**Product**
A six-axis industrial robot arm, bolted to the floor, that loads and unloads machine tools. It comes with a gripper, air valves and wiring fitted.

**Who needs it**
Machining shops that want one arm to serve several machines and carry heavy tools or fixtures between them.

**Performance**
- Payload 80 kg at the tool flange; reach 2,061 mm to the wrist centre.
- Wrist load moments: 350 N m on the first two wrist joints, 200 N m on the last.
- Speed: main joints 120°/s, wrist joints 180°/s.
- Travel: a full circle at the base; shoulder 200°, elbow 175°, wrist bend ±110°; a full turn each way at roll and flange.
- Repeatability ±0.1 mm.
- The gripper holds 5 kg workpieces, also if the air fails.

**Fit and surroundings**
- Mass 575 kg with equipment.
- Apart from the arm itself, whatever turns on the base stays within a 450 mm radius.
- Floor plate: eight M20 anchors at (±192.5, ±160) and (±160, ±192.5) mm from the turning axis; two 12 mm dowels at (195, ±115).
- Tool interface: ISO 9409-1-80-6-M8.
- Coolant and chips: body IP54, wrist IP67.
- Supply: 200 V three-phase, 4.5 kW; air at 6 bar. Drives and controller sit in our existing cabinet.

**Safety**
- Every joint holds its load when power is lost.
- The three main joints have positive end stops that catch the arm at teaching speed.

**Business**
- 1,500 a year; middle of the market. Cost matters, but not ahead of uptime.
- Made by a machine builder with a foundry and machine shop. The volume doesn't pay for permanent metal moulds. Bores in large castings can be placed no closer than 0.07 mm.

# The design

## What the load does to each joint

The flange is furthest from the shoulder when the arm is straight: 870 + √(210² + 1,200²) = 2,088 mm. The payload alone then asks 80 × 9.81 × 2.09 = 1,640 N m. With the links I estimate 3,900 N m at the shoulder and 1,600 N m at the elbow. On a level floor the turret only accelerates mass; the payload alone is 80 × 2.23² = 400 kg m². A wrist moment of 350 N m lets the full load sit 270 mm beyond the flange, which adds 210 N m at shoulder and elbow.

## Decisions

**1. A plain serial arm, without a balancer.** A spring that took half the shoulder's moment on a 150 mm lever would pull 1,950 / 0.15 = 13 kN. It would also need room behind the turret and in the arm's backward travel. A 5.5 kW motor through 162:1 gives 35 × 162 × 0.85 = 4,820 N m rated, so the balancer goes. The links are 145 out, 540 up, 870, then 210 up and 1,025 along. Reach is 145 + 870 + √(210² + 1,025²) = 2,061 mm.

**2. Main joints on bought cycloidal reducers.** Each has its own angular-contact bearings, which carry the next link. A plain gearhead would need a separate main bearing and its housing.

| Joint | Motor | Ratio | Rated / limited peak | Needed |
|---|---|---|---|---|
| Turret | 2.9 kW | 134 | 2,110 / 4,900 N m | acceleration |
| Shoulder | 5.5 kW | 162 | 4,820 / 9,300 N m | 3,900 N m |
| Elbow | 2.9 kW | 134 | 2,120 / 5,250 N m | 1,600 N m |

**3. The shoulder motor is sunk into the tower.** Hung on the tower's outer face, its cap would swing at about 490 mm. In a recess on the joint axis it swings at 391.

**4. Cables rise through the turning axis.** A motor on that axis would push them outside, where a full circle winds them up. The turret motor therefore stands beside the axis and drives a hollow reducer through 25 and 96 teeth. Eight lines pass a 56 mm bore. About 1.3 m of each lies free, so half a turn twists it by 140° per metre.

**5. Wrist motors above the elbow.** Three motors of 6.5 kg at the wrist would load the shoulder with 19.5 × 9.81 × 1.9 = 360 N m, against about 200 above the elbow, and need cables inside the sealed wrist. Instead, three concentric shafts run through the forearm: a 52 mm tube, a 35 mm tube and a 17 mm bar. The price is coupling: rolling also turns the other two inputs, bending turns the flange's, and the controller must correct both.

| Joint | Ratio | Rated torque | Needed |
|---|---|---|---|
| Roll | 98 | 410 N m | 350 N m |
| Bend | 102 | 400 N m | 350 N m |
| Flange | 61 | 240 N m | 200 N m |

The flange reducer bears 612 N m at peak, so the drive is limited to that; its motor could give 720.

**6. Two mitre pairs share one apex.** The larger pair turns right to the bend reducer, the smaller left to the flange drive. Three spur gears in each cheek span the 150 mm to the bend axis. The bend reducer carries the tilting housing on the right, and a trunnion in a floating bearing carries it on the left.

**7. Iron up to the elbow, aluminium beyond it.** Mass in the forearm and wrist works on a lever of up to 2 m, so these castings are A356. The base is cast iron. Turret and lower arm are ductile iron, because they take the shoulder stop's 64 kN. This costs weight, and the check shows it.

**8. Play where the bores need it.** At shoulder and elbow the motor's input gear sits among three crank gears. Reducer and motor pilots are milled in one clamping, within 0.07 mm. With the fits at their limits the gear can stand 0.1 mm off centre, so each mesh gets 0.24 mm of backlash.

**9. Stops that allow the full circle.** A fixed stop would take its own width out of the turn. A swinging dog between two urethane buffers stops the turret at 182° either way. At the shoulder, horns on the arm meet buffers on a 207 mm lever: (9,300 + 3,900) / 0.207 = 64 kN. At the elbow it is (5,250 + 1,600) / 0.190 = 36 kN. The buffers' steel bushes are sunk 50 and 48 mm into the castings, so their screws only hold them down.

**10. Brakes and gripper.** Every motor has a brake. The shoulder's holds 72 × 162 = 11,700 N m. The gripper presses with 540 N a jaw; at a friction of 0.2 that holds 2 × 0.2 × 540 = 216 N, against 49 N for a 5 kg part. Check fittings keep the jaws shut if the air fails.

## How the pieces are made

- **Seven main castings:** sand-cast, with 3 mm of stock and 2° of draft, then machined and painted. Patterns suit 1,500 a year. The lower arm is stress-relieved first. The forearm is round, so it is turned.
- **Gears:** 16MnCr5, turned, then hobbed or milled, case-hardened, with ground fits. A gear shop finishes the flanks.
- **Three long shafts:** 42CrMo4 tube and bar, turned only at the ends, with milled keyways.
- **Tool flange:** turned 42CrMo4, with pockets and holes made on the mill.
- **Cartridges, trunnion, pins, cable tube:** turned C45. Seal tracks are hardened and ground.
- **Covers, brackets, panel, duct, dog:** laser-cut, and bent where needed. Wrist covers are milled from aluminium plate.
- **Gaskets:** die-cut NBR.
- **Bought:** motors, reducers, bearings, seals, buffers, connectors, boxes, valves, gripper.

## Assembly and service

1. Bolt the first reducer into the turret and both to the base. Push the cable tube in from below.
2. Fit the shoulder buffers before the turret motor, which then stands in their way. Add the dog.
3. Fit the shoulder reducer to the turret, then the lower arm and the shoulder motor. Bolt the elbow reducer into its housing, join that to the arm and fit the elbow motor.
4. Build forearm and wrist on the bench. The forearm's front seal follows the roll tube, whose washer is wider than its lip.
5. Bolt on the forearm and fit the wrist motors.
6. Route the harness. Service loops let the connector panel come out 150 mm for wiring.
7. Fit plates, boxes, valves and gripper. Set the encoders with a gauge in each joint's pin holes.

The encoder cell is changed from outside. The bend motor needs 73 mm to back out, and the upper elbow buffer comes off first.

## Check against the brief

The model doesn't have the changes named below yet: it still has the heavier walls and the 5.5 and 2.9 kW drives at shoulder and elbow.

| Target | Verdict |
|---|---|
| Reach 2,061 mm | Met |
| Payload 80 kg | To be tested. The motors' rated torques cover it, also 270 mm beyond the flange, but the shoulder reducer is rated 3,700 N m at 15 rpm and 5,100 at 5, so its life must be calculated for the buyer's duty |
| Wrist moments | Met: 410, 400 and 240 N m |
| Main joints 120°/s | Missed at full stretch with the full load at the flange: shoulder about 70, elbow about 90. Top speeds are 170, 140 and 160. For 120 in that pose the shoulder needs 3.9 × 2.09 / 0.85 = 9.6 kW and a larger reducer, rated for 3,900 N m at 20 rpm, and the elbow 3.9 kW, at a cost in mass and supply. Question to the buyer: will 70 and 90 do there? |
| Wrist 180°/s | Met without load: 230, 230 and 350 at most. Not shown under the target moment: the bend motor gives 1.4 of its 1.5 kW at an assumed efficiency of 0.8. This must be measured; below 0.73 a larger motor is needed |
| Travel | Met: ±180, 225, 196, ±360, ±125, ±360° |
| Repeatability ±0.1 mm | To be tested. On reversal the turret's first mesh alone allows 0.13 mm at the flange, so the play of all meshes must be added up before release. If it is too much, pinions with thicker teeth must be picked to fit |
| Gripper 5 kg | Met at rest: 216 N against 49. Not shown in motion: the pull of the hardest stops has to be set against the grip on wet parts at 4 bar, below which the robot stops |
| Mass 575 kg | Missed: estimated 612 kg. Before release, base, turret and lower arm must lose 37 kg in walls away from the stops; how thin these can get has to be worked out against stiffness |
| Swing 450 mm | Met: 391 mm |
| Floor and tool interfaces | Met: eight 22 mm holes and two 12 mm dowel holes at the places given; six M8 on 80 mm, pilot 100 mm |
| IP54 / IP67 | To be tested |
| Supply 4.5 kW | To be tested: rated motor powers add up to 15.8 kW, the shoulder's alone is 5.5, so the duty must keep the average down. Average and peaks are to be calculated for it before release |
| Holding without power | Met by calculation: shoulder as above; elbow 43 × 134 = 5,760 N m against 1,810; wrist 8 × 98, 102 and 61 = 780, 820 and 490 against 350, 350 and 200 |
| End stops at teaching speed | To be tested; at full speed the controller must brake first |
| Cost | Not costed; castings, gears and bought units must be priced before release |

Weak spots, of which I accept the first:
- The elbow ends at +116°, because the box shelf would meet the lower arm at 122° and, without the shelf, the bend motor at 136°. The arm can't fold far back over itself.
- The wrist body's root is estimated at 54 MPa under the 1,000 N m that the bend reducer bears at peak, against a fatigue limit near 60. A break would drop the load, so the controller holds that drive to 600 N m: 54 × 0.6 = 32 MPa, at the cost of slower starts with heavy tools. When power fails the brake and the gears' friction can load it with 8 × 102 / 0.8 = 1,020 N m, or 55 MPa, so the root still needs a fatigue test with such stops in it.

design.py (build123d, millimetres) builds the pieces and their assembly, and ends with product, the parts list, where each made piece names the folder of its shop programs. Its other words: bodies: what moves as one, the first standing still; joins: how the copies of a body hold; joints: a tree, each at 0 in the pose drawn; stops: copies that meet at the end of a range; couples: gears, screws, belts and cables; followers: pushed along until they touch; cables: drawn only; order: each copy with the way it comes from, and how far; show: about six seconds of the product at work; stands: false if it is held, hung or bolted down; mounted: what a wall, door or bench holds; pushed: stays until it is moved on; yearly: how many are made in a year; spec: the ratings, loads, sizes and flows of such a product; drives: what moves each axis; tools: tool points with their payload; tolerances: datums, sizes and fits that matter, by piece. Part 1 of 6:

FILE: design.py
"""Six-axis industrial robot arm: 80 kg payload, 2061 mm reach."""

import math
from functools import cache
from itertools import accumulate
from typing import NamedTuple

from build123d import *


# ---------------------------------------------------------------- axes and pose
SHOULDER_UP, SHOULDER_OUT = 540, 145
ARM_LENGTH = 870
FOREARM_UP, FOREARM_LENGTH = 210, 1025
FLANGE_OUT = 175
LEAN = 39  # the lower arm leans back from upright
DIP = 24.5  # the forearm points below level
BEND = 15  # the wrist is bent up
# The elbow's travel is taken against the lower arm; here the shelf of boxes meets the lower arm at 122, and the bend motor at 136
TRAVEL = {"turret": (-180, 180), "shoulder": (-90, 135), "elbow": (-80, 116), "roll": (-360, 360), "bend": (-125, 125), "flange": (-360, 360)}

ARM = Pos(0, SHOULDER_OUT, SHOULDER_UP) * Rot(LEAN, 0, 0)
FORE = ARM * Pos(0, 0, ARM_LENGTH) * Rot(-LEAN - DIP, 0, 0) * Pos(0, 0, FOREARM_UP)
WRIST = FORE * Pos(0, FOREARM_LENGTH, 0)
TILT = WRIST * Rot(BEND, 0, 0)

# ---------------------------------------------------------------- shop standards
STOCK = 3  # machining stock on castings
DRAFT = math.tan(math.radians(2))
LEAD_IN = 0.6
EDGE_BREAK = 0.4  # on cut edges that a hand meets; pieces up to 300 long are tumbled instead
RING_LEAD_IN, RING_STRETCH = (1.5, 30), 1.015  # leads an O-ring on a spigot into its bore: width and angle; and the ring's groove over its free bore
SEAL_CONE = 2.3, 5  # leads a shaft into a lip seal, DIN 3760: height and length
LEAST_BORE = 14  # smaller holes are only drilled
PITCH = {3: 0.5, 4: 0.7, 5: 0.8, 6: 1, 8: 1.25, 10: 1.5, 12: 1.75, 16: 2, 20: 1.5}
CLEARANCE = {3: 3.4, 4: 4.5, 5: 5.5, 6: 6.6, 8: 9, 10: 11, 12: 13.5, 16: 17.5}
HEAD = {3: 5.5, 4: 7, 5: 8.5, 6: 10, 8: 13, 10: 16, 12: 18, 16: 24}  # ISO 4762
SOCKET = {3: 2.5, 4: 3, 5: 4, 6: 5, 8: 6, 10: 8, 12: 10, 16: 14}
DRILL_POINT, JIG_POINT = math.tan(math.radians(20)), math.tan(math.radians(31))
PILOT_PLAY, WIDE_PLAY = 0.04, 0.1  # comes off a spigot; off a main reducer's output, or one that a dowel clocks
CLOSE_PLAY = 0.02  # off the spigots of motors and main reducers, which centre an input gear among three cranks
MILLED_POSITION = 0.07  # the closest that the mill places a pilot in a large casting
SIDES = {"+X": ((0, 1, 0), (1, 0, 0)), "-X": ((0, -1, 0), (-1, 0, 0)), "+Y": ((-1, 0, 0), (0, 1, 0)),
         "-Y": ((1, 0, 0), (0, -1, 0)), "+Z": ((1, 0, 0), (0, 0, 1)), "-Z": ((1, 0, 0), (0, 0, -1))}
HERE = Location()
FLIP = Rot(180, 0, 0)


# ---------------------------------------------------------------- places
def on(side, x=0, y=0, z=0):
    """A place whose z looks out of that side of the piece."""
    return Location(Plane((x, y, z), *SIDES[side]))


def up(height):
    return Pos(0, 0, height)


def polar(radius, angle):
    return radius * math.cos(math.radians(angle)), radius * math.sin(math.radians(angle))


def bolt_circle(at, pcd, count, start=0):
    return [at * Pos(*polar(pcd / 2, start + 360 * k / count)) for k in range(count)]


def bolt_grid(at, across, along):
    return [at * Pos(i * across / 2, j * along / 2) for i, j in ((-1, -1), (1, -1), (1, 1), (-1, 1))]


def lifted(places, height):
    return [place * up(height) for place in places]


# ---------------------------------------------------------------- outlines and bodies
def outline(corners):
    """A closed outline through corners (u, v) or (u, v, radius)."""
    ends = []
    for k, corner in enumerate(corners):
        before, here, after = (Vector(*corners[(k + i) % len(corners)][:2]) for i in (-1, 0, 1))
        if len(corner) < 3 or not corner[2]:
            ends.append([here])
            continue
        a, b = (before - here).normalized(), (after - here).normalized()
        half = math.acos(a.dot(b)) / 2
        reach = corner[2] / math.tan(half)
        ends.append([here + a * reach, here + (a + b).normalized() * (corner[2] / math.sin(half) - corner[2]), here + b * reach])
    return joined(ends)


def hull(wheels):
    """The outline that a belt takes anticlockwise round circles (u, v, radius); it passes inside those of negative radius."""
    normals = []
    for (u, v, r), (u2, v2, r2) in zip(wheels, wheels[1:] + wheels[:1]):
        normals.append(math.atan2(v2 - v, u2 - u) - math.acos((r - r2) / math.hypot(u2 - u, v2 - v)))
    ends = []
    for k, (u, v, r) in enumerate(wheels):
        sweep = (normals[k] - normals[k - 1]) % math.tau - (math.tau if r < 0 else 0)
        ends.append([Vector(u + r * math.cos(a), v + r * math.sin(a)) for a in (normals[k - 1] + sweep * i / 2 for i in range(3 if r else 1))])
    return joined(ends)


def lobed(wheels, count=40):
    """One smooth curve round circles (u, v, radius)."""
    def reach(angle):
        return min(max(Vector(u, v).dot(Vector(*polar(1, angle + a))) + r for u, v, r in wheels) / math.cos(math.radians(a)) for a in range(-60, 61, 3))
    return Wire([Edge.make_spline([Vector(*polar(reach(a), a)) for a in (360 * k / count - 90 for k in range(count))], periodic=True, parameters=list(range(count + 1)))])


def joined(ends):
    edges = []
    for here, after in zip(ends, ends[1:] + ends[:1]):
        if len(here) == 3:
            edges.append(Edge.make_three_point_arc(*here))
        if (after[0] - here[-1]).length > 1e-6:
            edges.append(Edge.make_line(here[-1], after[0]))
    return Wire(edges)


def oblong(u0, u1, v0, v1, radius=0):
    return outline([(u0, v0, radius), (u1, v0, radius), (u1, v1, radius), (u0, v1, radius)])


def spun(corners, at=HERE):
    """A body of revolution about the z of a place, from corners (radius, z, rounding)."""
    return at * Solid.revolve(Plane.XZ * Face(outline(corners)), 360, Axis.Z)


def rod(d, z0, z1, at=HERE):
    return at * Solid.make_cylinder(d / 2, z1 - z0, Plane.XY.offset(z0))


def slab(wire, z0, z1, at=HERE):
    return at * Solid.extrude(up(z0) * Face(wire), (0, 0, z1 - z0))


def drafted(u0, u1, v0, v1, radius, z0, z1, at=HERE):
    """A round-cornered block that has this size at z1 and widens by the draft toward z0."""
    grow = abs(z1 - z0) * DRAFT
    return at * Solid.make_loft([up(z0) * oblong(u0 - grow, u1 + grow, v0 - grow, v1 + grow, radius + grow), up(z1) * oblong(u0, u1, v0, v1, radius)], True)


def boss(d, z0, z1, at=HERE):
    """A round boss that has this diameter at z1 and widens by the draft toward z0."""
    return spun([(0, z0), (d / 2 + abs(z1 - z0) * DRAFT, z0), (d / 2, z1), (0, z1)], at)


def evened(rows, count, bulge):
    """Rows at even steps, on curves that pass through the given ones and never overshoot them. bulge: how much a change of size counts as a step."""
    steps = [math.hypot(b[0] - a[0], bulge * max(abs(v - u) for u, v in zip(a[1:], b[1:]))) for a, b in zip(rows, rows[1:])]
    rates = [[(v - u) / h for u, v in zip(a, b)] for a, b, h in zip(rows, rows[1:], steps)]
    slopes = [rates[0], *([2 * p * q / (p + q) if p * q > 0 else 0 for p, q in zip(a, b)] for a, b in zip(rates, rates[1:])), rates[-1]]
    marks, out = [0, *accumulate(steps)], []
    for i in range(count):
        s = i * marks[-1] / (count - 1)
        k = max(j for j in range(len(steps)) if marks[j] <= s)
        t, h = (s - marks[k]) / steps[k], steps[k]
        out.append([(1 + 2 * t) * (1 - t) ** 2 * a + t * (1 - t) ** 2 * h * p + t * t * (3 - 2 * t) * b + t * t * (t - 1) * h * q
                    for a, b, p, q in zip(rows[k], rows[k + 1], slopes[k], slopes[k + 1])])
    return out


def flowed(rows, shape, count, at=HERE, bulge=1):
    """A smooth body along the z of a place: each row gives its z, and the sizes from which shape draws its outline."""
    return at * Solid.make_loft([up(z) * shape(*sizes) for z, *sizes in evened(rows, count, bulge)])


def blended(body, other, radius):
    """Two bodies as one, with a fillet where they meet."""
    whole = body.fuse(other).solid()
    seam = [e for e in whole.edges() if all(part.shells()[0].distance_to(e @ 0.5) < 0.01 for part in (body, other))]
    return whole.fillet(radius, seam).solid()


# ---------------------------------------------------------------- machined features
class Seat(NamedTuple):
    """A round face or bore with its floor at each place. fit: it centres something, and its mouth has a lead-in (width, angle). inner: a ring only."""
    name: str
    places: list
    d: float
    height: float
    fit: bool = False
    inner: float = 0
    lead: tuple = (LEAD_IN, 45)

    def shape(self):
        r, h, (wide, angle) = self.d / 2, self.height, self.lead
        wall = [(r, h - wide / math.tan(math.radians(angle))), (r + wide, h), (r + wide, h + 0.01)] if self.fit else [(r, h)]
        return spun([(self.inner / 2, 0), (r, 0), *wall, (self.inner / 2, wall[-1][1])])


def sealed_pilot(name, mouth, d, depth):
    """A bore that takes a spigot with an O-ring on it."""
    return Seat(name, [mouth * up(-depth)], d, depth, True, lead=RING_LEAD_IN)


class Flat(NamedTuple):
    """An oblong face about each place, cleared to a height above it."""
    name: str
    places: list
    length: float
    width: float
    height: float
    corner: float = 0

    def shape(self):
        return slab(oblong(-self.length / 2, self.length / 2, -self.width / 2, self.width / 2, self.corner), 0, self.height)


class Hole(NamedTuple):
    """A hole down from each place: drilled "through", "blind", "reamed", "tapped", or a "flat" counterbore."""
    name: str
    places: list
    d: float
    depth: float
    kind: str = "through"
    pitch: float = 0
    beyond: float = 1  # how much deeper the drill goes than the reamer
    point: float = DRILL_POINT

    def drilled(self):
        """Diameter and depth of the drill that goes first."""
        pitch = self.pitch or PITCH.get(self.d, 0)
        return {"tapped": (self.d - pitch, self.depth + 2 * pitch), "reamed": (self.d - 0.3, self.depth + self.beyond)}.get(self.kind, (self.d, self.depth))

    def shape(self):
        d, depth = self.drilled()
        step = [(d / 2, -z) for z in sorted({depth, self.depth}, reverse=True)] if d < self.d else []
        point = 0 if self.kind in ("through", "flat") else d / 2 * self.point
        return spun([(0, 0.01), (0, -depth - point), *step, (self.d / 2, -self.depth), (self.d / 2, 0.01)])


class Keyway(NamedTuple):
    """A round-ended slot down from each place, along its x."""
    name: str
    places: list
    length: float
    width: float
    depth: float

    def shape(self):
        return slab(oblong(-self.length / 2, self.length / 2, -self.width / 2, self.width / 2, self.width / 2), -self.depth, 0.5)


class Undercut(NamedTuple):
    """A circlip's groove in a bore, with its lower wall at each place."""
    name: str
    places: list
    d: float
    width: float
    bore: float

    def shape(self):
        return rod(self.d, 0, self.width)


def cut(features):
    """Takes machined features out of the part that is being built."""
    flats = [feature for feature in features if isinstance(feature, Flat)]
    for batch in (*([flat] for flat in flats), [feature for feature in features if feature not in flats]):
        add([place * feature.shape() for feature in batch for place in feature.places], mode=Mode.SUBTRACT)


class Screws(NamedTuple):
    """A set of cap screws: thread, length, and the thickness that they pass through."""
    m: int
    length: int
    grip: float

    def clear(self, name, heads):
        return Hole(name, heads, CLEARANCE[self.m], self.grip + 0.01)

    def tapped(self, name, mouths):
        return Hole(name, mouths, self.m, math.ceil(self.length - self.grip + 1.6 * PITCH[self.m]), "tapped")

    def sunk(self, name, heads, depth):
        return Hole(name, lifted(heads, depth), HEAD[self.m] + (1 if self.m < 10 else 2), depth, "flat")


class Ring(NamedTuple):
    """An O-ring as it is fitted. Its grooves squeeze it by a fifth, and it fills four fifths of them."""
    bore: float
    cord: float

    def face_groove(self, face):
        return Seat("ring groove", [face * up(-0.8 * self.cord)], self.bore + 2.3 * self.cord, self.cord, inner=self.bore - 0.2 * self.cord)

    def in_face(self, face):
        return face * up(-0.4 * self.cord)

    def groove(self, z):
        """Round a spigot: diameter, from, to."""
        return self.bore, z - 0.65 * self.cord, z + 0.65 * self.cord


class Turned(NamedTuple):
    """A turned piece along z from its start: steps (diameter, end) of the outside and of the bore. Grooves are (diameter, start, end)."""
    start: float
    outside: list
    inside: list = []
    grooves: list = []
    bore_grooves: list = []
    head: list = []  # corners (radius, z) ahead of the first step
    cones: list = []  # the edges (diameter, z) that go through a lip seal

    def contour(self, way):
        """Corners (radius, z) along the outside (way 1) or the bore (way -1), with each edge that stands out broken."""
        steps = self.outside if way > 0 else self.inside or [(0, self.outside[-1][1])]
        points = list(self.head) if way > 0 else []
        begin = points[-1][1] if points else self.start
        for k, (d, end) in enumerate(steps):
            for z, turn, other in ((begin, 1, k - 1), (end, -1, k + 1)):
                rise = way * (d - steps[other][0]) / 2 if 0 <= other < len(steps) else -1 if other < 0 and points else 9
                edge = min(LEAD_IN, rise / 3) if (way > 0 or d >= LEAST_BORE) and rise > 0 and (not 0 <= other < len(steps) or steps[other][0]) else 0
                high, long = SEAL_CONE if (d, z) in self.cones else (edge, edge)
                points += [(d / 2 - way * high, z), (d / 2, z + turn * long)][::turn] if edge else [(d / 2, z)]
            begin = end
        return points

    def under(self, teeth):
        """What is left of a spur gear's blank below its teeth."""
        return self._replace(outside=[(teeth.root_d - 0.5 if d == teeth.tip_d else d, end) for d, end in self.outside])

    def section(self):
        with BuildSketch(Plane.XZ) as half:
            add(Face(outline(self.contour(1) + self.contour(-1)[::-1])))
            for d, z0, z1 in self.grooves:
                add(Face(oblong(d / 2, d / 2 + 4, z0, z1)), mode=Mode.SUBTRACT)
            for d, z0, z1 in self.bore_grooves:
                add(Face(oblong(d / 2 - 4.5, d / 2, z0, z1)), mode=Mode.SUBTRACT)
        return half.sketch


# ---------------------------------------------------------------- gear teeth
# After hardening a gear shop grinds the spur flanks to ISO 1328 grade 6, and laps the mitres in pairs; the programs here cut them to size
PRESSURE_ANGLE = math.radians(20)
BACKLASH = 0.04  # in modules; half of it comes off a gear's teeth
PINION_BACKLASH, IDLER_BACKLASH = 0.16, 0.12  # the thinner teeth of the motors' pinions and of the idlers take up the positions and the play of the pilots


class Teeth(NamedTuple):
    module: float
    count: float
    backlash: float = BACKLASH

    @property
    def pitch_r(self):
        return self.module * self.count / 2

    @property
    def tip_d(self):
        return self.module * (self.count + 2)

    @property
    def root_d(self):
        return self.module * (self.count - 2.5)

    def flank(self, over=0):
        """Points (radius, degrees from the tooth's middle) from the root to the tip, or so far over it."""
        base, root, tip = self.pitch_r * math.cos(PRESSURE_ANGLE), self.root_d / 2, self.tip_d / 2 + over
        low = max(base, root)
        radii = [root] * (root < base) + [low + share * (tip - low) for share in (0, 0.1, 0.3, 0.65, 1)]
        thick = (math.pi - self.backlash) / (2 * self.count) + math.tan(PRESSURE_ANGLE) - PRESSURE_ANGLE
        return [(r, math.degrees(thick - math.tan(a) + a)) for r in radii for a in [math.acos(min(1, base / r))]]

    def arcs(self, angle, side, over=0):
        """One flank of the tooth at that angle, as it is passed anticlockwise."""
        points = [Vector(*polar(r, angle + side * a)) for r, a in self.flank(over)]
        curve = [points[-5:-2], points[-3:]] if self.count < 40 else [[points[-5], points[-3], points[-1]]]
        pieces = [points[:1]] * (len(points) - 5) + curve
        return pieces if side < 0 else [piece[::-1] for piece in pieces[::-1]]

    def ring(self, z0, z1):
        """A spur gear's teeth on a thin rim; one of them lies on +x."""
        teeth = joined([piece for k in range(self.count) for side in (-1, 1) for piece in self.arcs(360 * k / self.count, side)])
        return Solid.extrude(up(z0) * Face(teeth, [Wire.make_circle(self.root_d / 2 - 1)]), (0, 0, z1 - z0))

    def gap(self):
        """The outline of the gap between two teeth, about +x."""
        first, second = self.arcs(-180 / self.count, 1, 0.2), self.arcs(180 / self.count, -1, 0.2)
        return joined([*first, *second, [second[-1][-1] + Vector(self.module, 0)], [first[0][0] + Vector(self.module, 0)]])


class Mitre(NamedTuple):
    """A straight mitre gear with its apex at the origin and its back toward +z."""
    teeth: Teeth
    face: float

    @property
    def toe(self):
        return 1 - self.face / (self.teeth.pitch_r * math.sqrt(2))

    @property
    def toe_z(self):
        return self.head()[0][1]

    def corner(self, share, height):
        """(radius, z) of the tooth at that share of the cone's length, so many modules above the pitch cone."""
        rise = height * self.teeth.module / math.sqrt(2)
        return round(share * (self.teeth.pitch_r + rise), 1), round(share * (self.teeth.pitch_r - rise), 1)

    def head(self):
        """The blank from its toe face round to its back face."""
        return [self.corner(self.toe, -1.5), self.corner(self.toe, 1), self.corner(1, 1), self.corner(1, -1.6)]

    def gap_at(self, share):
        spur = Teeth(self.teeth.module * share, self.teeth.count * math.sqrt(2))
        back_cone = Plane((0, 0, 2 * self.teeth.pitch_r * share), x_dir=(1, 0, -1), z_dir=(1, 0, 1))
        return back_cone * spur.gap()

    def gaps(self):
        gap = Solid.make_loft([self.gap_at(self.toe - 0.08), self.gap_at(1.02)], True)
        return [Rot(0, 0, (k + 0.5) * 360 / self.teeth.count) * gap for k in range(self.teeth.count)]


def mesh(first, second):
    """For two gears at these places: the angle at which each sees the other, and 1 or -1 as they turn the same way or not."""
    seen = [(a.inverse() * b * up(10)).position for a, b in ((first, second), (second, first))]
    ways = [(place * Pos(-p.Y, p.X)).position - place.position for place, p in zip((first, second), seen)]
    return *(math.degrees(math.atan2(p.Y, p.X)) for p in seen), math.copysign(1, ways[0].dot(ways[1]))


def meshed(driver, driver_teeth, place, teeth):
    """The place of a gear, turned until its teeth lie in the driver's gaps."""
    a, b, way = mesh(driver, place)
    return place * Rot(0, 0, (b - way * (a * driver_teeth.count - 180) / teeth.count) % (360 / teeth.count))


# ================================================================ bought units
class Motor(NamedTuple):
    """A flange servo motor as robot makers order it, with a short sealed shaft and 4000 rpm at most: flange face on z = 0, shaft toward +z, plugs toward +y."""
    frame: float
    flange: float
    length: float
    pilot: float
    pcd: float
    screws: Screws
    shaft: float
    shaft_length: float
    key: tuple  # width, height above the shaft
    cap: tuple  # diameter and length of the encoder's cap
    rotor: float
    centre_thread: int

    def bolts(self, at):
        return bolt_circle(at, self.pcd, 4, 45)


SHOULDER_MOTOR = Motor(180, 18, 250, 114.3, 200, Screws(12, 35, 18), 35, 32, (10, 3), (96, 40), 100, 8)  # 5.5 kW
MAIN_MOTOR = SHOULDER_MOTOR._replace(length=196, cap=(96, 36))  # 2.9 kW, on the turret and the elbow
WRIST_MOTOR = Motor(100, 10, 230, 95, 115, Screws(6, 20, 10), 24, 40, (8, 3), (84, 42), 48, 6)  # 1.5 kW
MOTOR_PILOT, MOTOR_WALL, BRAKE_LENGTH, CENTRE_THREAD_DEPTH = 3, 6, 34, 20
PINION_START, RUN_OUT = 5, 5  # the key lies between a pinion's mouth and the groove in which its keyway ends
MOTOR_RING = {SHOULDER_MOTOR.pilot: Ring(124, 3), WRIST_MOTOR.pilot: Ring(96, 1.5)}  # under the flange


def motor_bays(m):
    """Where the stator's bay begins and ends, and where the brake's ends."""
    brake = m.cap[1] - m.length + MOTOR_WALL
    return -m.flange, brake + BRAKE_LENGTH + 2, brake


def motor_plugs(m):
    """The mouths of the power and the encoder plug."""
    return (0, m.frame / 2 + 30, m.cap[1] - m.length + 34), (0, m.cap[0] / 2 + 18, 18 - m.length)


@cache
def make_motor_housing(m):
    half, rear = m.frame / 2, m.cap[1] - m.length
    front, _, brake = motor_bays(m)
    power, signal = motor_plugs(m)
    notch = m.pcd / 8 ** 0.5 - HEAD[m.screws.m] / 2 - 1  # the corners are left open for the screws
    corner = [(half - 2, notch - 4), (notch + 8, notch), (notch, notch + 8), (notch - 4, half - 2)]
    with BuildPart() as housing:
        extrude(Face(oblong(-half, half, -half, half, 0.11 * m.frame)), -m.flange)
        add(rod(m.pilot - CLOSE_PLAY, 0, MOTOR_PILOT))
        add(slab(outline([p for a, b in ((1, 1), (-1, 1), (-1, -1), (1, -1)) for p in [(a * u, b * v) for u, v in corner][::a * b]]), rear, -m.flange))
        add(spun([(0, rear), (m.cap[0] / 2, rear), (m.cap[0] / 2 - 2, -m.length, 6), (0, -m.length)]))
        with Locations([Rot(0, 0, a) * Pos(half - 2, v * notch / 3, (front + brake + BRAKE_LENGTH) / 2) for a in (0, 180, 270) for v in (-2, -1, 0, 1, 2)]):
            Box(4, 4, front - brake - BRAKE_LENGTH - 12)  # cooling ribs
        add(slab(oblong(-19, 19, half - 3, half + 10, 3), power[2] - 19, power[2] + 19))
        add([rod(30, -22, 0, on("+Y", *power)), rod(18, -22, 0, on("+Y", *signal))])
        add([rod(2 * notch + 8, brake, front), rod(m.cap[0] - 12, 4 - m.length, rear), rod(m.shaft + 0.2, rear - 1, MOTOR_PILOT)], mode=Mode.SUBTRACT)
        heads = m.bolts(FLIP * up(m.flange))
        cut([m.screws.clear("flange holes", heads), m.screws.sunk("key room", heads, -rear), MOTOR_RING[m.pilot].face_groove(HERE)])
    return housing.part


def motor_bay_d(m):
    return m.pcd / 2 ** 0.5 - HEAD[m.screws.m] + 6


def make_motor_stator(m):
    front, back, _ = motor_bays(m)
    r, gap = motor_bay_d(m) / 2, m.rotor / 2 + 0.8
    with BuildPart() as stator:
        add(spun([(gap, front - 12), (gap + 2, front - 12), (gap + 2, front - 2, 2), (r - 4, front - 2, 2), (r - 4, front - 12), (r, front - 12),
                  (r, back + 12), (r - 4, back + 12), (r - 4, back + 2, 2), (gap + 2, back + 2, 2), (gap + 2, back + 12), (gap, back + 12)]))
    return stator.part


def make_motor_rotor(m):
    front, back, brake = motor_bays(m)
    with BuildPart() as rotor:
        revolve(Turned(14 - m.length, [(10, brake - MOTOR_WALL), (m.shaft, back - 1.9), (m.shaft + 10, back + 12), (m.rotor, front - 12), (m.shaft + 10, front - 0.1), (m.shaft, m.shaft_length)]).section(), Axis.Z)
        add(slab(oblong(0, m.shaft / 2 + m.key[1] - 0.3, -m.key[0] / 2, m.key[0] / 2), PINION_START, m.shaft_length - RUN_OUT))
        add(rod(m.centre_thread, m.shaft_length - CENTRE_THREAD_DEPTH, m.shaft_length), mode=Mode.SUBTRACT)
    return rotor.part


def make_motor_brake(m):
    brake = motor_bays(m)[2]
    with BuildPart() as unit:
        revolve(Turned(brake, [(motor_bay_d(m) - 2, brake + 22), (motor_bay_d(m) - 14, brake + 28), (motor_bay_d(m) - 2, brake + BRAKE_LENGTH)], [(m.shaft + 0.4, brake + BRAKE_LENGTH)]).section(), Axis.Z)
    return unit.part


def make_motor_encoder(m):
    rear = m.cap[1] - m.length
    with BuildPart() as unit:
        revolve(Turned(10 - m.length, [(58, rear - 4), (66, rear)], [(0, 13 - m.length), (10.4, rear - 2), (m.shaft + 2, rear)]).section(), Axis.Z)
    return unit.part


class Reducer(NamedTuple):
    """A two-stage cycloidal reducer: the flange's seat on z = 0, the output toward +z."""
    flange_d: float
    flange: float
    body_d: float
    out_d: float
    out_face: float
    case_pcd: float
    case_screws: Screws
    out_pcd: float
    out_screws: Screws
    pins: int
    sun: Teeth
    planet: Teeth
    bore: float

    @property
    def crank_r(self):
        return self.sun.pitch_r + self.planet.pitch_r

    @property
    def pin_r(self):
        return self.body_d / 2 - 11

    @property
    def ratio(self):
        return 1 + self.pins * self.planet.count / self.sun.count

    @property
    def discs(self):
        """Where the two discs begin, and their thickness."""
        thick = (self.out_face - 44) / 2
        return 7, 8 + thick, thick

    def case_bolts(self, at):
        return bolt_circle(at, self.case_pcd, CASE_SCREWS, 180 / CASE_SCREWS)

    def out_bolts(self, at):
        return [at * Pos(*polar(self.out_pcd / 2, 60 + 120 * k + a)) for k in range(3) for a in (-36, -12, 12, 36)]

    def cranks(self, at):
        return bolt_circle(at, 2 * self.crank_r, 3)


class Fitted(NamedTuple):
    """A reducer in its place, with its carrier turned so far against its case."""
    size: Reducer
    case: Location
    angle: float

    @property
    def carrier(self):
        return self.case * Rot(0, 0, self.angle)

    @property
    def cranks(self):
        return [place * Rot(0, 0, -self.size.pins * self.angle) for place in self.size.cranks(self.carrier)]

    @property
    def discs(self):
        first, second, thick = self.size.discs
        throw = Vector(*polar(THROW, 90 - self.size.pins * self.angle))
        return self.carrier * Pos(throw) * up(first), self.carrier * Pos(-throw) * up(second + thick) * FLIP

    @property
    def bearings(self):
        return lifted([self.case], -14) + lifted([self.case], self.size.out_face - 34)

    @property
    def case_heads(self):
        return self.size.case_bolts(self.case * up(self.size.flange))

    @property
    def out_heads(self):
        return self.size.out_bolts(self.carrier * up(self.size.out_face + self.size.out_screws.grip))

    def input(self, shaft):
        """The place of the input gear, turned into mesh with the cranks."""
        return meshed(self.cranks[0], self.size.planet, shaft, self.size.sun)


INPUT_TEETH = Teeth(1.5, 18, 0.28)  # with 0.24 of backlash in each mesh it runs free to 0.11 off centre; the fits and the pilots at their limits put it 0.1 off
TURRET_REDUCER = Reducer(347, 28, 310, 270, 80, 329, Screws(10, 45, 28), 226, Screws(16, 40, 20), 52, Teeth(2, 60), Teeth(2, 39), 72)
SHOULDER_REDUCER = Reducer(295, 26, 255, 220, 80, 275, Screws(12, 45, 26), 176, Screws(16, 45, 22), 42, INPUT_TEETH, Teeth(1.5, 69), 40)
ELBOW_REDUCER = Reducer(272, 22, 232, 196, 70, 252, Screws(10, 40, 22), 160, Screws(12, 35, 18), 40, INPUT_TEETH, Teeth(1.5, 60), 40)
CASE_SCREWS, REDUCER_PILOT = 16, 18
PLANET_FROM, PLANET_TO = -37, -21
MOTOR_SETBACK = 97  # from a reducer's seat back to its motor's flange
THROW, PIN_D, CAM_D, CRANK_D, POST_D = 1.5, 8, 44, 26, 40
MAIN_BEARING = 16, 20  # height and width of its section
OUTPUT_RECESS, FACE_GROOVE, CASE_RING_AT = 6, 2.4, 8
CENTRE_BEARING = 80, 100, 10  # 6816
TIGHT_SEAT, TIGHT_JOURNAL = CENTRE_BEARING[1] - 0.02, CENTRE_BEARING[0] + 0.01  # one ring of each is pressed against a shoulder, and the other slides


def output_ring(r):
    """Bore and cord of the O-ring in a reducer's output face."""
    return r.out_pcd - r.out_screws.m - 18, 3


def case_ring(r):
    """Bore and cord of the O-ring on a reducer's pilot."""
    return r.body_d - 5, 3


def make_reducer_case(r):
    race, end = r.body_d / 2 - 7, r.out_face - 6
    with BuildPart() as case:
        add(spun([(race, -14), (race - 6, -14), (race - 6, PLANET_TO + 1.5), (r.body_d / 2 - 2.5, PLANET_TO + 1.5), ((r.body_d - CLOSE_PLAY) / 2, 1 - REDUCER_PILOT), ((r.body_d - CLOSE_PLAY) / 2, 0), (r.flange_d / 2, 0),
                  (r.flange_d / 2, r.flange), (r.body_d / 2, r.flange), (r.body_d / 2, end), (race, end), (race, r.out_face - 34), (r.pin_r, r.out_face - 34), (r.pin_r, 6), (race, 6)]))
        with Locations(up(6.5)), PolarLocations(r.pin_r, r.pins):
            Cylinder(PIN_D / 2, r.out_face - 41, align=(Align.CENTER, Align.CENTER, Align.MIN))
        cut([r.case_screws.clear("flange holes", r.case_bolts(up(r.flange))), Seat("ring groove", [up(-CASE_RING_AT - 2)], r.body_d + 2, 4, inner=case_ring(r)[0])])
    return case.part


def make_reducer_carrier(r):
    journal, ring = r.body_d / 2 - 7 - MAIN_BEARING[0], output_ring(r)[0]
    with BuildPart() as carrier:
        add(spun([(r.bore / 2, PLANET_TO + 2), (journal + 4, PLANET_TO + 2), (journal + 4, -14), (journal, -14), (journal, 6), (r.bore / 2, 6)]))
        add(spun([(r.bore / 2, r.out_face - 35), (journal, r.out_face - 35), (journal, r.out_face - 14), ((r.out_d - WIDE_PLAY) / 2, r.out_face - 14),
                  ((r.out_d - WIDE_PLAY) / 2, r.out_face - 1), (r.out_d / 2 - 1, r.out_face), (r.bore / 2, r.out_face)]))
        add([rod(POST_D, 5, r.out_face - 34, post) for post in bolt_circle(HERE, 2 * r.crank_r + 16, 3, 60)])
        cut([Hole("crank bores", r.cranks(up(r.out_face - 14)), CRANK_D + 0.2, r.out_face + 10), r.out_screws.tapped("output threads", r.out_bolts(up(r.out_face))),
             Seat("recess", [up(r.out_face - OUTPUT_RECESS)], ring - 8, 9), Seat("ring groove", [up(r.out_face - FACE_GROOVE)], ring + 7, 3, inner=ring - 1)])
        if r.bore > CENTRE_BEARING[0] - 10:
            cut([Seat("centre bearing", [FLIP * up(6)], CENTRE_BEARING[1], 14), Seat("relief", [FLIP * up(4)], CENTRE_BEARING[1] - 8, 3)])
    return carrier.part


def make_reducer_crank(r):
    first, second, thick = r.discs
    with BuildPart() as crank:
        revolve(Turned(PLANET_FROM - 3, [(20, PLANET_FROM), (r.planet.tip_d, PLANET_TO), (CRANK_D, r.out_face - 15)]).under(r.planet).section(), Axis.Z)
        add(r.planet.ring(PLANET_FROM, PLANET_TO))
        add([rod(CAM_D, first, first + thick, Pos(0, THROW)), rod(CAM_D, second, second + thick, Pos(0, -THROW))])
        cut([Seat("web", [FLIP * up(-PLANET_FROM - 2)], r.planet.pitch_r * 1.2, 2, inner=32)])
    return crank.part


def make_reducer_disc(r):
    points = []
    for k in range(8 * (r.pins - 1)):
        t = math.tau * k / (8 * (r.pins - 1))
        lobe = r.pins * t + math.pi / 2
        path = Vector(r.pin_r * math.cos(t) - THROW * math.cos(lobe), r.pin_r * math.sin(t) - THROW * math.sin(lobe))
        normal = Vector(r.pin_r * math.cos(t) - THROW * r.pins * math.cos(lobe), r.pin_r * math.sin(t) - THROW * r.pins * math.sin(lobe)).normalized()
        points.append(path - normal * (PIN_D / 2 + 0.25))
    with BuildPart() as disc:
        with BuildSketch():
            add(Face(joined([[points[k], points[k + 1], points[(k + 2) % len(points)]] for k in range(0, len(points), 2)])))
            Circle(r.bore / 2 + 2, mode=Mode.SUBTRACT)
            with Locations(r.cranks(HERE)):
                Circle(CAM_D / 2 + 0.1, mode=Mode.SUBTRACT)
            with Locations(bolt_circle(HERE, 2 * r.crank_r + 16, 3, 60)):
                Circle(POST_D / 2 + THROW + 1, mode=Mode.SUBTRACT)
        extrude(amount=r.discs[2])
    return disc.part


def main_bearing(r):
    return r.body_d - 14 - 2 * MAIN_BEARING[0], r.body_d - 14, MAIN_BEARING[1]


class WristReducer(NamedTuple):
    """A single-stage cycloidal reducer: the output face on z = 0, the input toward +z."""
    out_d: float
    body_d: float
    flange_d: float
    flange: tuple  # from, to
    case_pcd: float
    screws: int
    ring: Ring
    ring_at: float

    def case_bolts(self, at):
        return bolt_circle(at, self.case_pcd, self.screws, 180 / self.screws)


# The reducers of the wrist
WRIST_RATIO, ROLL_RATIO = 29, 45
BEND_REDUCER = WristReducer(110, 130, 159, (29, 46), 145, 16, Ring(126, 2.5), 20)
FLANGE_REDUCER = WristReducer(90, 108, 133, (25, 42), 121, 12, Ring(104, 2.5), 46.5)
WR_LENGTH, WR_OUT_PCD, WR_TOOL_PCD, WR_HEADS = 56, 80, 72, 45
WR_CASE_SCREWS = Screws(6, 30, FLANGE_REDUCER.flange[1] - FLANGE_REDUCER.flange[0])
BEND_OUT_SCREWS, TOOL_OUT_SCREWS = Screws(10, 65, WR_HEADS), Screws(8, 20, 6)
TOOL_PAIRS, PAIR_SPREAD = (30, 150, 210, 330), 11  # the tool flange's screws stand in pairs between its threads, so many degrees to either side
BEND_FACE_RING = Ring(95, 2.5)
RR_PILOT_RING, RR_RING_AT, RR_FACE_RING = Ring(122, 2.5), 54, Ring(90, 2.5)
RR_OUT_D, RR_FLANGE_D, RR_PILOT_D = 126, 160, 126
RR_FLANGE, RR_INPUT, RR_SOCKET = (23, 48), (10, 92), 34
RR_CASE_PCD, RR_OUT_PCD = 144, 112
WRIST_FLANGE, ROLL_WASHER = 15, (8.4, 15, 1.6)  # ISO 7092, hardened
RR_CASE_SCREWS, RR_OUT_SCREWS = Screws(6, 40, RR_FLANGE[1] - RR_FLANGE[0]), Screws(8, 30, WRIST_FLANGE + ROLL_WASHER[2])
RR_RECESS = 80, 6
ROLL_SEAL = 60, 80, 8  # one at each end of the forearm keeps it dry
DRIVE_DOWEL = 10, 24  # two in each output clock it. The screws' grip bears the motor's peak; should it slip, the pins do: 19 kN each at most, against 60 in shear
DRIVE_DOWEL_PLAY, SEAT_POSITION = 0.2, 0.16  # off the half that stands out, which takes up the positions of both pairs of holes; and the seats' position as the reducer is sold
TOOL_DOWEL_PCD, TOOL_WEB, RR_DOWEL_PCD = 38, 9, 110
GREASE_PORT, GREASE_PITCH = 10, 1
ROLL_INLET, FLANGE_INLET = on("+Y", 0, RR_FLANGE_D / 2 - 1, sum(RR_FLANGE) / 2), on("+Y", 0, FLANGE_REDUCER.flange_d / 2 - 1, sum(FLANGE_REDUCER.flange) / 2)
TRANSFER_LENGTH, TRANSFER_FACE = 22, 14  # hub and teeth of the gears in the cheeks
CROSS_SHAFT_D, ROLL_TUBE_D, BEND_TUBE_D, TOOL_SHAFT_D = 20, 50, 30, 15
CIRCLIPS = {15: (1, 14.3, 3.6), 20: (1.2, 19, 4), 30: (1.5, 28.6, 5), 50: (2, 47, 6.9)}  # DIN 471: thickness, groove, lugs
BORE_CIRCLIPS = {32: (1.2, 33.7, 4.4), 52: (2, 55, 6.7), 55: (2, 58, 6.8), 80: (2.5, 83.5, 8.5)}  # DIN 472


def clip_groove(d, z, way=1, table=CIRCLIPS):
    """The groove of a circlip that bears on a face at z and lies to that side of it."""
    return table[d][1], *sorted((z, z + way * (table[d][0] + 0.1)))


class Key(NamedTuple):
    """A square parallel key, DIN 6885 A, and how deep its keyways are in the shaft and in the hub."""
    width: float
    hub: float
    length: float
    sunk: float


SHAFT_KEY, CROSS_KEY = Key(5, 2.3, 16, 3), Key(6, 2.8, 18, 3.5)  # the two tubes take the inner shaft's key: a deeper keyway would cut through their walls


def key_for(d):
    return CROSS_KEY if d == CROSS_SHAFT_D else SHAFT_KEY


def hub_keyway(bore, z0, z1, key=None):
    key = key or key_for(bore)
    return slab(oblong(0, bore / 2 + key[1], -key[0] / 2, key[0] / 2), z0, z1)


def key_place(d, z):
    """On a shaft's crown, toward +x."""
    return on("+X", d / 2, 0, z) * Rot(0, 0, 90)


def shaft_keyways(d, *heights):
    key = key_for(d)
    return Keyway("keyway", [key_place(d, z) for z in heights], key.length, key.width, key.sunk)


def wrist_out_bolts(at):
    return [at * Pos(*polar(WR_OUT_PCD / 2, side + a)) for side in (90, 270) for a in (-60, -30, 0, 30, 60)]


def drive_holes(at, pcd, depth=DRIVE_DOWEL[1] / 2 + 0.5):
    return Hole("drive dowels", bolt_circle(at, pcd, 2), DRIVE_DOWEL[0], depth, "reamed")


def dowel_seats(pcd, depth=DRIVE_DOWEL[1] / 2):
    """The drive dowels are pressed into a carrier's face."""
    return Hole("dowel seats", bolt_circle(FLIP, pcd, 2), DRIVE_DOWEL[0] - 0.02, depth, "blind")


def grease_ports(places, wall, thread=10):
    return [Hole("grease ways", places, GREASE_PORT - GREASE_PITCH, wall), Hole("grease ports", places, GREASE_PORT, thread, "tapped", GREASE_PITCH)]


def case_inlet(at, wall):
    return [Seat("port face", [at], 15, 2), *grease_ports([at], wall)]


def tool_out_bolts(at):
    return [at * Pos(*polar(WR_TOOL_PCD / 2, middle + a)) for middle in TOOL_PAIRS for a in (-PAIR_SPREAD, PAIR_SPREAD)]


def roll_case_bolts(at):
    return bolt_circle(at, RR_CASE_PCD, 12, 15)


def roll_out_bolts(at):
    return [at * Pos(*polar(RR_OUT_PCD / 2, side + a)) for side in (90, 270) for a in (-27, -9, 9, 27)]


def make_wrist_reducer_case(r, work=()):
    with BuildPart() as case:
        revolve(Turned(6, [(r.body_d - PILOT_PLAY, r.flange[0]), (r.flange_d, r.flange[1]), (r.body_d - PILOT_PLAY, 51)], [(r.out_d + 0.4, 51)], [r.ring.groove(r.ring_at)]).section(), Axis.Z)
        cut([WR_CASE_SCREWS.clear("flange holes", r.case_bolts(up(r.flange[1]))), *work])
    return case.part


BEND_CARRIER_WORK = [BEND_OUT_SCREWS.clear("through holes", wrist_out_bolts(up(WR_HEADS))), BEND_OUT_SCREWS.sunk("counterbores", wrist_out_bolts(up(WR_HEADS)), WR_LENGTH - WR_HEADS),
                     BEND_FACE_RING.face_groove(FLIP), dowel_seats(WR_OUT_PCD)]
FLANGE_CARRIER_THREADS = TOOL_OUT_SCREWS.tapped("output threads", tool_out_bolts(FLIP))
FLANGE_CARRIER_WORK = [FLANGE_CARRIER_THREADS, dowel_seats(TOOL_DOWEL_PCD, DRIVE_DOWEL[1] - TOOL_WEB)]
FLANGE_CASE_WORK, ROLL_CASE_WORK = case_inlet(FLANGE_INLET, 22), case_inlet(ROLL_INLET, 30)


def make_wrist_reducer_carrier(r, work):
    with BuildPart() as carrier:
        revolve(Turned(0, [(r.out_d - PILOT_PLAY, WR_LENGTH)], [(0, 20.9), (40, WR_LENGTH - 3), (33, WR_LENGTH)]).section(), Axis.Z)
        cut(work)
    return carrier.part


def make_bend_reducer_input():
    hub = WR_LENGTH + 2
    with BuildPart() as shaft:
        revolve(Turned(21, [(39.6, WR_LENGTH - 3.1), (32, hub), (CROSS_SHAFT_D, hub + TRANSFER_LENGTH + 4)], grooves=[clip_groove(CROSS_SHAFT_D, hub + TRANSFER_LENGTH)]).section(), Axis.Z)
        cut([shaft_keyways(CROSS_SHAFT_D, hub + TRANSFER_LENGTH / 2)])
    return shaft.part


def make_flange_reducer_input():
    with BuildPart() as shaft:
        revolve(Turned(21, [(39.6, WR_LENGTH - 3.1), (32, 84)], [(0, 54), (CROSS_SHAFT_D + PILOT_PLAY, 84)]).section(), Axis.Z)
        add(hub_keyway(CROSS_SHAFT_D, 58, 84), mode=Mode.SUBTRACT)
    return shaft.part


def make_roll_reducer_case():
    with BuildPart() as case:
        revolve(Turned(8, [(133, RR_FLANGE[0]), (RR_FLANGE_D, RR_FLANGE[1]), (RR_PILOT_D - PILOT_PLAY, 60)], [(RR_OUT_D + 0.4, 22.2), (100.4, 60)], [RR_PILOT_RING.groove(RR_RING_AT)]).section(), Axis.Z)
        cut([RR_CASE_SCREWS.clear("flange holes", roll_case_bolts(FLIP * up(-RR_FLANGE[0]))), *ROLL_CASE_WORK])
    return case.part


def make_roll_reducer_carrier():
    with BuildPart() as carrier:
        revolve(Turned(0, [(RR_OUT_D, 22), (100, 60)], [RR_RECESS, (54, RR_INPUT[0] - 0.1), (64, 57), (ROLL_SEAL[0] + 1, 60)]).section(), Axis.Z)
        cut([RR_OUT_SCREWS.tapped("output threads", roll_out_bolts(FLIP)), RR_FACE_RING.face_groove(FLIP), dowel_seats(RR_DOWEL_PCD)])
    return carrier.part


def make_roll_reducer_input():
    track, floor = (ROLL_SEAL[0], RR_INPUT[1]), RR_INPUT[1] - RR_SOCKET
    with BuildPart() as sleeve:
        revolve(Turned(RR_INPUT[0], [(63.6, 56.9), track], [(38, floor), (ROLL_TUBE_D + PILOT_PLAY, RR_INPUT[1])], cones=[track]).section(), Axis.Z)
        add(hub_keyway(ROLL_TUBE_D, floor + 4, RR_INPUT[1]), mode=Mode.SUBTRACT)
    return sleeve.part


# ---------------------------------------------------------------- standard parts
SEALED = "6010", "6806", "6006", "6802"  # these carry the three shafts, and keep the grease out of the forearm; it passes through the other bearings
BEARINGS = {"6002": (15, 32, 9), "6004": (20, 42, 12), "6006": (30, 55, 13), "6010": (50, 80, 16), "6304": (20, 52, 15),
            "6802": (15, 24, 5), "6806": (30, 42, 7), "6816": CENTRE_BEARING, "6901": (12, 24, 6)}
INNER_RING, SHIELD_RECESS = 0.32, 0.3  # each ring's share of the section; the cage and the shields, drawn with the outer ring, lie so far under its faces
PLUG_SEAL = 10.2, 14, 1  # DIN 7603
SHIM, SUPPORT_WASHER = (CROSS_SHAFT_D, 28, 0.5), (ROLL_TUBE_D, 62, 3)  # DIN 988
WAVE_WASHER, WAVES, WAVE_ROOM, WAVE_PRESS = (90, 99, 1), 4, 2, 0.2  # preloads the two bearings of the first axis' sleeve


@cache
def make_inner_ring(bore, outside, width):
    with BuildPart() as ring:
        add(rod(bore + INNER_RING * (outside - bore), 0, width))
        add(rod(bore, 0, width), mode=Mode.SUBTRACT)
        chamfer(ring.edges().filter_by(GeomType.CIRCLE).group_by(SortBy.RADIUS)[0], 0.3)
    return ring.part


@cache
def make_outer_ring(bore, outside, width):
    with BuildPart() as ring:
        add(rod(outside, 0, width))
        chamfer(ring.edges().filter_by(GeomType.CIRCLE), 0.3)
        add(rod(bore + INNER_RING * (outside - bore) + 0.5, 0, width), mode=Mode.SUBTRACT)
        add([rod(outside - INNER_RING * (outside - bore), z, z + SHIELD_RECESS) for z in (0, width - SHIELD_RECESS)], mode=Mode.SUBTRACT)
    return ring.part


def ball_row(play=0):
    """The balls of a 6816, drawn as one ring: they hold whichever of its rings slides."""
    bore, outside, width = CENTRE_BEARING
    return up(width / 2) * Solid.make_torus((bore + outside) / 4, 0.28 * width + play)


def make_grooved_inner_ring():
    with BuildPart() as ring:
        add(make_inner_ring(*CENTRE_BEARING))
        add(ball_row(0.15), mode=Mode.SUBTRACT)
    return ring.part


def make_filled_outer_ring():
    with BuildPart() as ring:
        add([make_outer_ring(*CENTRE_BEARING), ball_row()])
    return ring.part


@cache
def make_cap_screw(m, length):
    tip = min(0.6, 0.12 * m)
    with BuildPart() as screw:
        add(spun([(0, -length), (m / 2 - tip, -length), (m / 2, tip - length), (m / 2, 0), (HEAD[m] / 2, 0), (HEAD[m] / 2, 0.9 * m), (HEAD[m] / 2 - 0.09 * m, m), (0, m)]))
        with BuildSketch(Plane.XY.offset(m)):
            RegularPolygon(SOCKET[m] / 2, 6, major_radius=False)
        extrude(amount=-0.55 * m, mode=Mode.SUBTRACT)
    return screw.part


@cache
def make_nut(m, across, thick):
    with BuildPart() as nut:
        with BuildSketch():
            RegularPolygon(across / 2, 6, major_radius=False)
            Circle(m / 2, mode=Mode.SUBTRACT)
        extrude(amount=thick)
    return nut.part


@cache
def make_lock_nut():
    """M8, with a nylon insert."""
    with BuildPart() as nut:
        add(make_nut(8, 13, 6.8))
        add(spun([(4, 6.8), (6.1, 6.8), (6.1, 8.3), (5.2, 9.2), (4, 9.2)]))
    return nut.part


@cache
def make_washer(bore, outside, thick):
    with BuildPart() as washer:
        with BuildSketch():
            Circle(outside / 2)
            Circle(bore / 2, mode=Mode.SUBTRACT)
        extrude(amount=thick)
    return washer.part


def make_wave_washer():
    bore, outside, thick = WAVE_WASHER
    rise, steps = (WAVE_ROOM - thick) / 2 + WAVE_PRESS, 8 * WAVES
    rims = [Edge.make_spline([(*polar(d / 2, 360 * k / steps), rise * (1 + math.cos(math.tau * WAVES * k / steps)) - WAVE_PRESS) for k in range(steps)], periodic=True) for d in (bore, outside)]
    with BuildPart() as washer:
        add(Solid.extrude(Face.make_surface_from_curves(*rims), (0, 0, thick)))
    return washer.part


@cache
def make_dowel(d, length):
    with BuildPart() as dowel:
        add(rod(d, 0, length))
        chamfer(dowel.edges().filter_by(GeomType.CIRCLE), d / 10)
    return dowel.part


@cache
def make_drive_dowel():
    d, length = DRIVE_DOWEL
    shank, nose = d / 2, (d - DRIVE_DOWEL_PLAY) / 2
    with BuildPart() as dowel:
        add(spun([(0, 0), (nose - 1, 0), (nose, 1), (nose, length / 2), (shank, length / 2), (shank, length - 1), (shank - 1, length), (0, length)]))
    return dowel.part


@cache
def make_key(size):
    with BuildPart() as key:
        with BuildSketch(Plane.XY.offset(-size.sunk)):
            SlotOverall(size.length, size.width)
        extrude(amount=size.width)
        chamfer(key.faces().sort_by(Axis.Z)[0].edges() + key.faces().sort_by(Axis.Z)[-1].edges(), 0.3)
    return key.part

@cache
def make_circlip(d, way=1):
    """On a shaft, or (way -1) in a bore."""
    thick, groove, lug = (CIRCLIPS if way > 0 else BORE_CIRCLIPS)[d]
    r = groove / 2
    with BuildPart() as clip:
        with BuildSketch():
            Circle(r + 0.65 * lug * (way > 0))
            Circle(r - 0.65 * lug * (way < 0), mode=Mode.SUBTRACT)
            eyes = [(side * lug, -math.sqrt((r + way * lug * 0.55) ** 2 - lug ** 2)) for side in (-1, 1)]
            with Locations(eyes):
                Circle(0.45 * lug)
                Circle(0.2 * lug, mode=Mode.SUBTRACT)
            Rectangle(lug, d, align=(Align.CENTER, Align.MAX), mode=Mode.SUBTRACT)
        extrude(amount=thick)
    return clip.part


@cache
def make_o_ring(bore, cord):
    with BuildPart() as ring:
        Torus((bore + cord) / 2, cord / 2)
    return ring.part


@cache
def make_shaft_seal(d, outside, width):
    """The air side lies on z = 0."""
    r, h = d / 2, (outside - d) / 2
    shell = [(0.93, 0), (1, 0.1), (1, 0.9), (0.93, 1), (0.76, 1), (0.72, 0.28)]
    lip = [(0.3, 0.28), (0.36, 0.8), (0.3, 0.95), (0.23, 0.95), (0, 0.72), (0.2, 0.28), (0.22, 0)]
    with BuildPart() as seal:
        add(spun([(r + a * h, b * width) for a, b in shell + lip]))
    return seal.part


@cache
def make_grease_nipple():
    with BuildPart() as nipple:
        add(spun([(0, -5.5), (4.4, -5.5), (GREASE_PORT / 2, -4.9), (GREASE_PORT / 2, 0), (3, 0), (3, 3), (2.45, 4.4), (2.45, 5.8), (3.25, 6.8), (3.25, 7.9), (1.6, 10.5), (0, 10.5)]))
        with BuildSketch():
            RegularPolygon(5.5, 6, major_radius=False)
        extrude(amount=3)
    return nipple.part


@cache
def make_grease_plug():
    with BuildPart() as plug:
        add(spun([(0, -8), (4.3, -8), (GREASE_PORT / 2, -7.3), (GREASE_PORT / 2, 0), (7, 0), (7, 2.5), (6.5, 3), (0, 3)]))
        with BuildSketch(Plane.XY.offset(3)):
            RegularPolygon(2.5, 6, major_radius=False)
        extrude(amount=-5, mode=Mode.SUBTRACT)
    return plug.part


@cache
def make_taper_plug(d):
    with BuildPart() as plug:
        add(spun([(0, -8), (d / 2 - 0.7, -8), (d / 2, -7.3), (d / 2, 0), (0, 0)]))
        with BuildSketch():
            RegularPolygon(d / 4, 6, major_radius=False)
        extrude(amount=-4, mode=Mode.SUBTRACT)
    return plug.part


def home_holes(*places):
    """Each joint has a pin hole on either side. A stepped gauge drops into both when the joint is at zero, and the encoder is set there"""
    return Hole("home pin holes", list(places), 6, 7, "reamed", beyond=0, point=JIG_POINT)


class Buffer(NamedTuple):
    """A hard stop: a urethane sleeve on a hardened bush, whose foot is sunk so deep in the casting that the screw only holds it down."""
    d: float
    bush: float
    length: float
    sunk: float
    screws: Screws

    def seats(self, places):
        floors = lifted(places, -self.sunk)
        return [Seat("buffer seats", floors, self.bush, self.sunk, True), self.screws.tapped("buffer threads", floors)]

    def heads(self, places):
        return lifted(places, self.screws.grip - self.sunk)


class Stop(NamedTuple):
    """Two buffers on a circle round a joint, and two horns on the lower arm. A horn's face lies on a radius, so that it meets its buffer squarely and on the whole lever."""
    buffer: Buffer
    circle: float
    boss_r: float  # of the metal round a bush
    horns: tuple  # degrees from the arm's middle to the rear and to the front horn's face
    tip: float  # the radius at which they end
    across: tuple  # their left and right

    def spots(self, middle, ends):
        """Where the buffers stand, if the arm's middle lies at that angle with the joint at zero. ends: the travel, and the horn that leads toward each end."""
        aside = math.degrees(math.asin(self.buffer.d / 2 / self.circle))
        return [polar(self.circle, middle - end - side * (OVERRUN + horn + aside)) for side, (end, horn) in zip((-1, 1), ends)]


# The stops stay elastic under twice what a drive's peak torque and the weight of the loaded arm put on them together, and catch an axis at teaching speed.
# They don't absorb the arm at full speed: the safety board's axis limits brake it ahead of them. A sleeve that has been struck is renewed
#   turret    4900 N m, 23 kN on the dog and 48 on its buffer;  at twice that 270 MPa in the dog, of 345
#   shoulder  9300 + 3900 N m on a lever of 207, 64 kN;         at twice that 235 MPa round the seat, of 320; the bush presses its mouth with 330, of the 480 that a bore bears
#   elbow     5250 + 1600 N m on a lever of 190, 36 kN;         at twice that 145 MPa round the seat, of 165; the bush presses its mouth with 260, of the 300 that a bore bears
OVERRUN, HORN_LAND = 1.5, 16  # degrees from the end of the travel to the buffer; a horn's thickness at its tip
DOG_BUFFER, SHOULDER_BUFFER, ELBOW_BUFFER = Buffer(64, 40, 36, 20, Screws(16, 60, 39)), Buffer(72, 50, 36, 50, Screws(12, 90, 73)), Buffer(56, 40, 35, 48, Screws(12, 80, 62))
SHOULDER_STOP, ELBOW_STOP = Stop(SHOULDER_BUFFER, 210, 44, (35, 51), 222, (-42, -6)), Stop(ELBOW_BUFFER, 192, 36, (44, 42), 200, (50.5, 82))


@cache
def make_buffer(b):
    with BuildPart() as sleeve:
        revolve(Turned(0.5, [(b.d, b.length)], [(b.bush - PILOT_PLAY, b.length)]).section(), Axis.Z)
    return sleeve.part


@cache
def make_buffer_bush(b):
    with BuildPart() as bush:
        revolve(Turned(-b.sunk, [(b.bush - PILOT_PLAY, b.length)], [(CLEARANCE[b.screws.m], b.screws.grip - b.sunk), (HEAD[b.screws.m] + 2, b.length)]).section(), Axis.Z)
    return bush.part


# ================================================================ base
FOOT, FOOT_HEIGHT = 455, 32
BASE_LENGTH, BASE_R, BASE_TOP = 608, 220, 142
FOOT_HOLE, FOOT_HOLES_AT = 22, (385, 320)  # for M20 anchor bolts
FOOT_DOWEL, FOOT_DOWELS_AT = 12, (195, 230)
BOX_LEFT, BOX_RIGHT, BOX_FRONT, BOX_TOP = -182, 262, -236, 160
BOX_BACK = FOOT / 2 - BASE_LENGTH + 4
BASE_WALL = 12
CARRIER_SEAT = 80
BASE_CEILING = CARRIER_SEAT - TURRET_REDUCER.out_screws.grip
BASE_RIB = BASE_CEILING - 6  # under the plate that ties the seat to the wall
TUNNEL_HALF, TUNNEL_FLOOR, ARCH_TOP = 70, 20, 100
TUBE_D, TUBE_BORE, TUBE_SPIGOT, TUBE_FLANGE, TUBE_PCD = 65, 56, 70, 98, 84
TUBE_SCREWS = Screws(6, 16, 6)
TURRET_REDUCER_AT = on("-Z", z=CARRIER_SEAT + TURRET_REDUCER.out_face)
PANEL_AT = on("-Y", (BOX_LEFT + BOX_RIGHT) / 2, BOX_BACK, 82)
PANEL = 432, 144, 4
PANEL_WINDOW, PANEL_PULL = (384, 112), 150  # the cables' loops in the box let the panel come out so far, to be wired
GASKET_SHEET, GASKET = 1, 0.8  # as cut, and squeezed under its cover
PANEL_SCREWS = Screws(6, 12, PANEL[2] + GASKET)
PANEL_BOLTS = [Pos(u, v) for v in (-64, 64) for u in (-200, -120, -40, 40, 120, 200)]
DOG_AT = on("+X", BASE_R + 10, 0, 66)  # the turret's lug throws this dog from one buffer to the other, and is stopped by it at 182 either way
DOG_THICK, DOG_LENGTH, DOG_HUB_R, DOG_NOSE_R, DOG_PIVOT, DOG_SPIGOT, DOG_SUNK = 20, 136, 38, 14, 38, 36, 12
DOG_SWING, DOG_REST, DOG_PAD_HALF = 19, 56, 124
DOG_SCREWS = Screws(16, 60, DOG_SUNK + DOG_THICK + 5)
DOG_STOP = (Rot(0, 0, math.degrees(math.asin((DOG_HUB_R - DOG_NOSE_R) / DOG_LENGTH)) - DOG_SWING) * Pos(DOG_HUB_R + DOG_BUFFER.d / 2, DOG_REST)).position
DOG_BUFFERS = [DOG_AT * Pos(side * DOG_STOP.X, DOG_STOP.Y) for side in (-1, 1)]
FRAME_AT, FRAME, FRAME_SCREWS = on("-Y", 0, BOX_FRONT - BASE_WALL, 61), (172, 92, 16), Screws(5, 25, 16)  # shuts the connector box off from the tunnel, and grips the cables
FRAME_BOLTS = bolt_grid(Pos(0, 9), 156, 50)
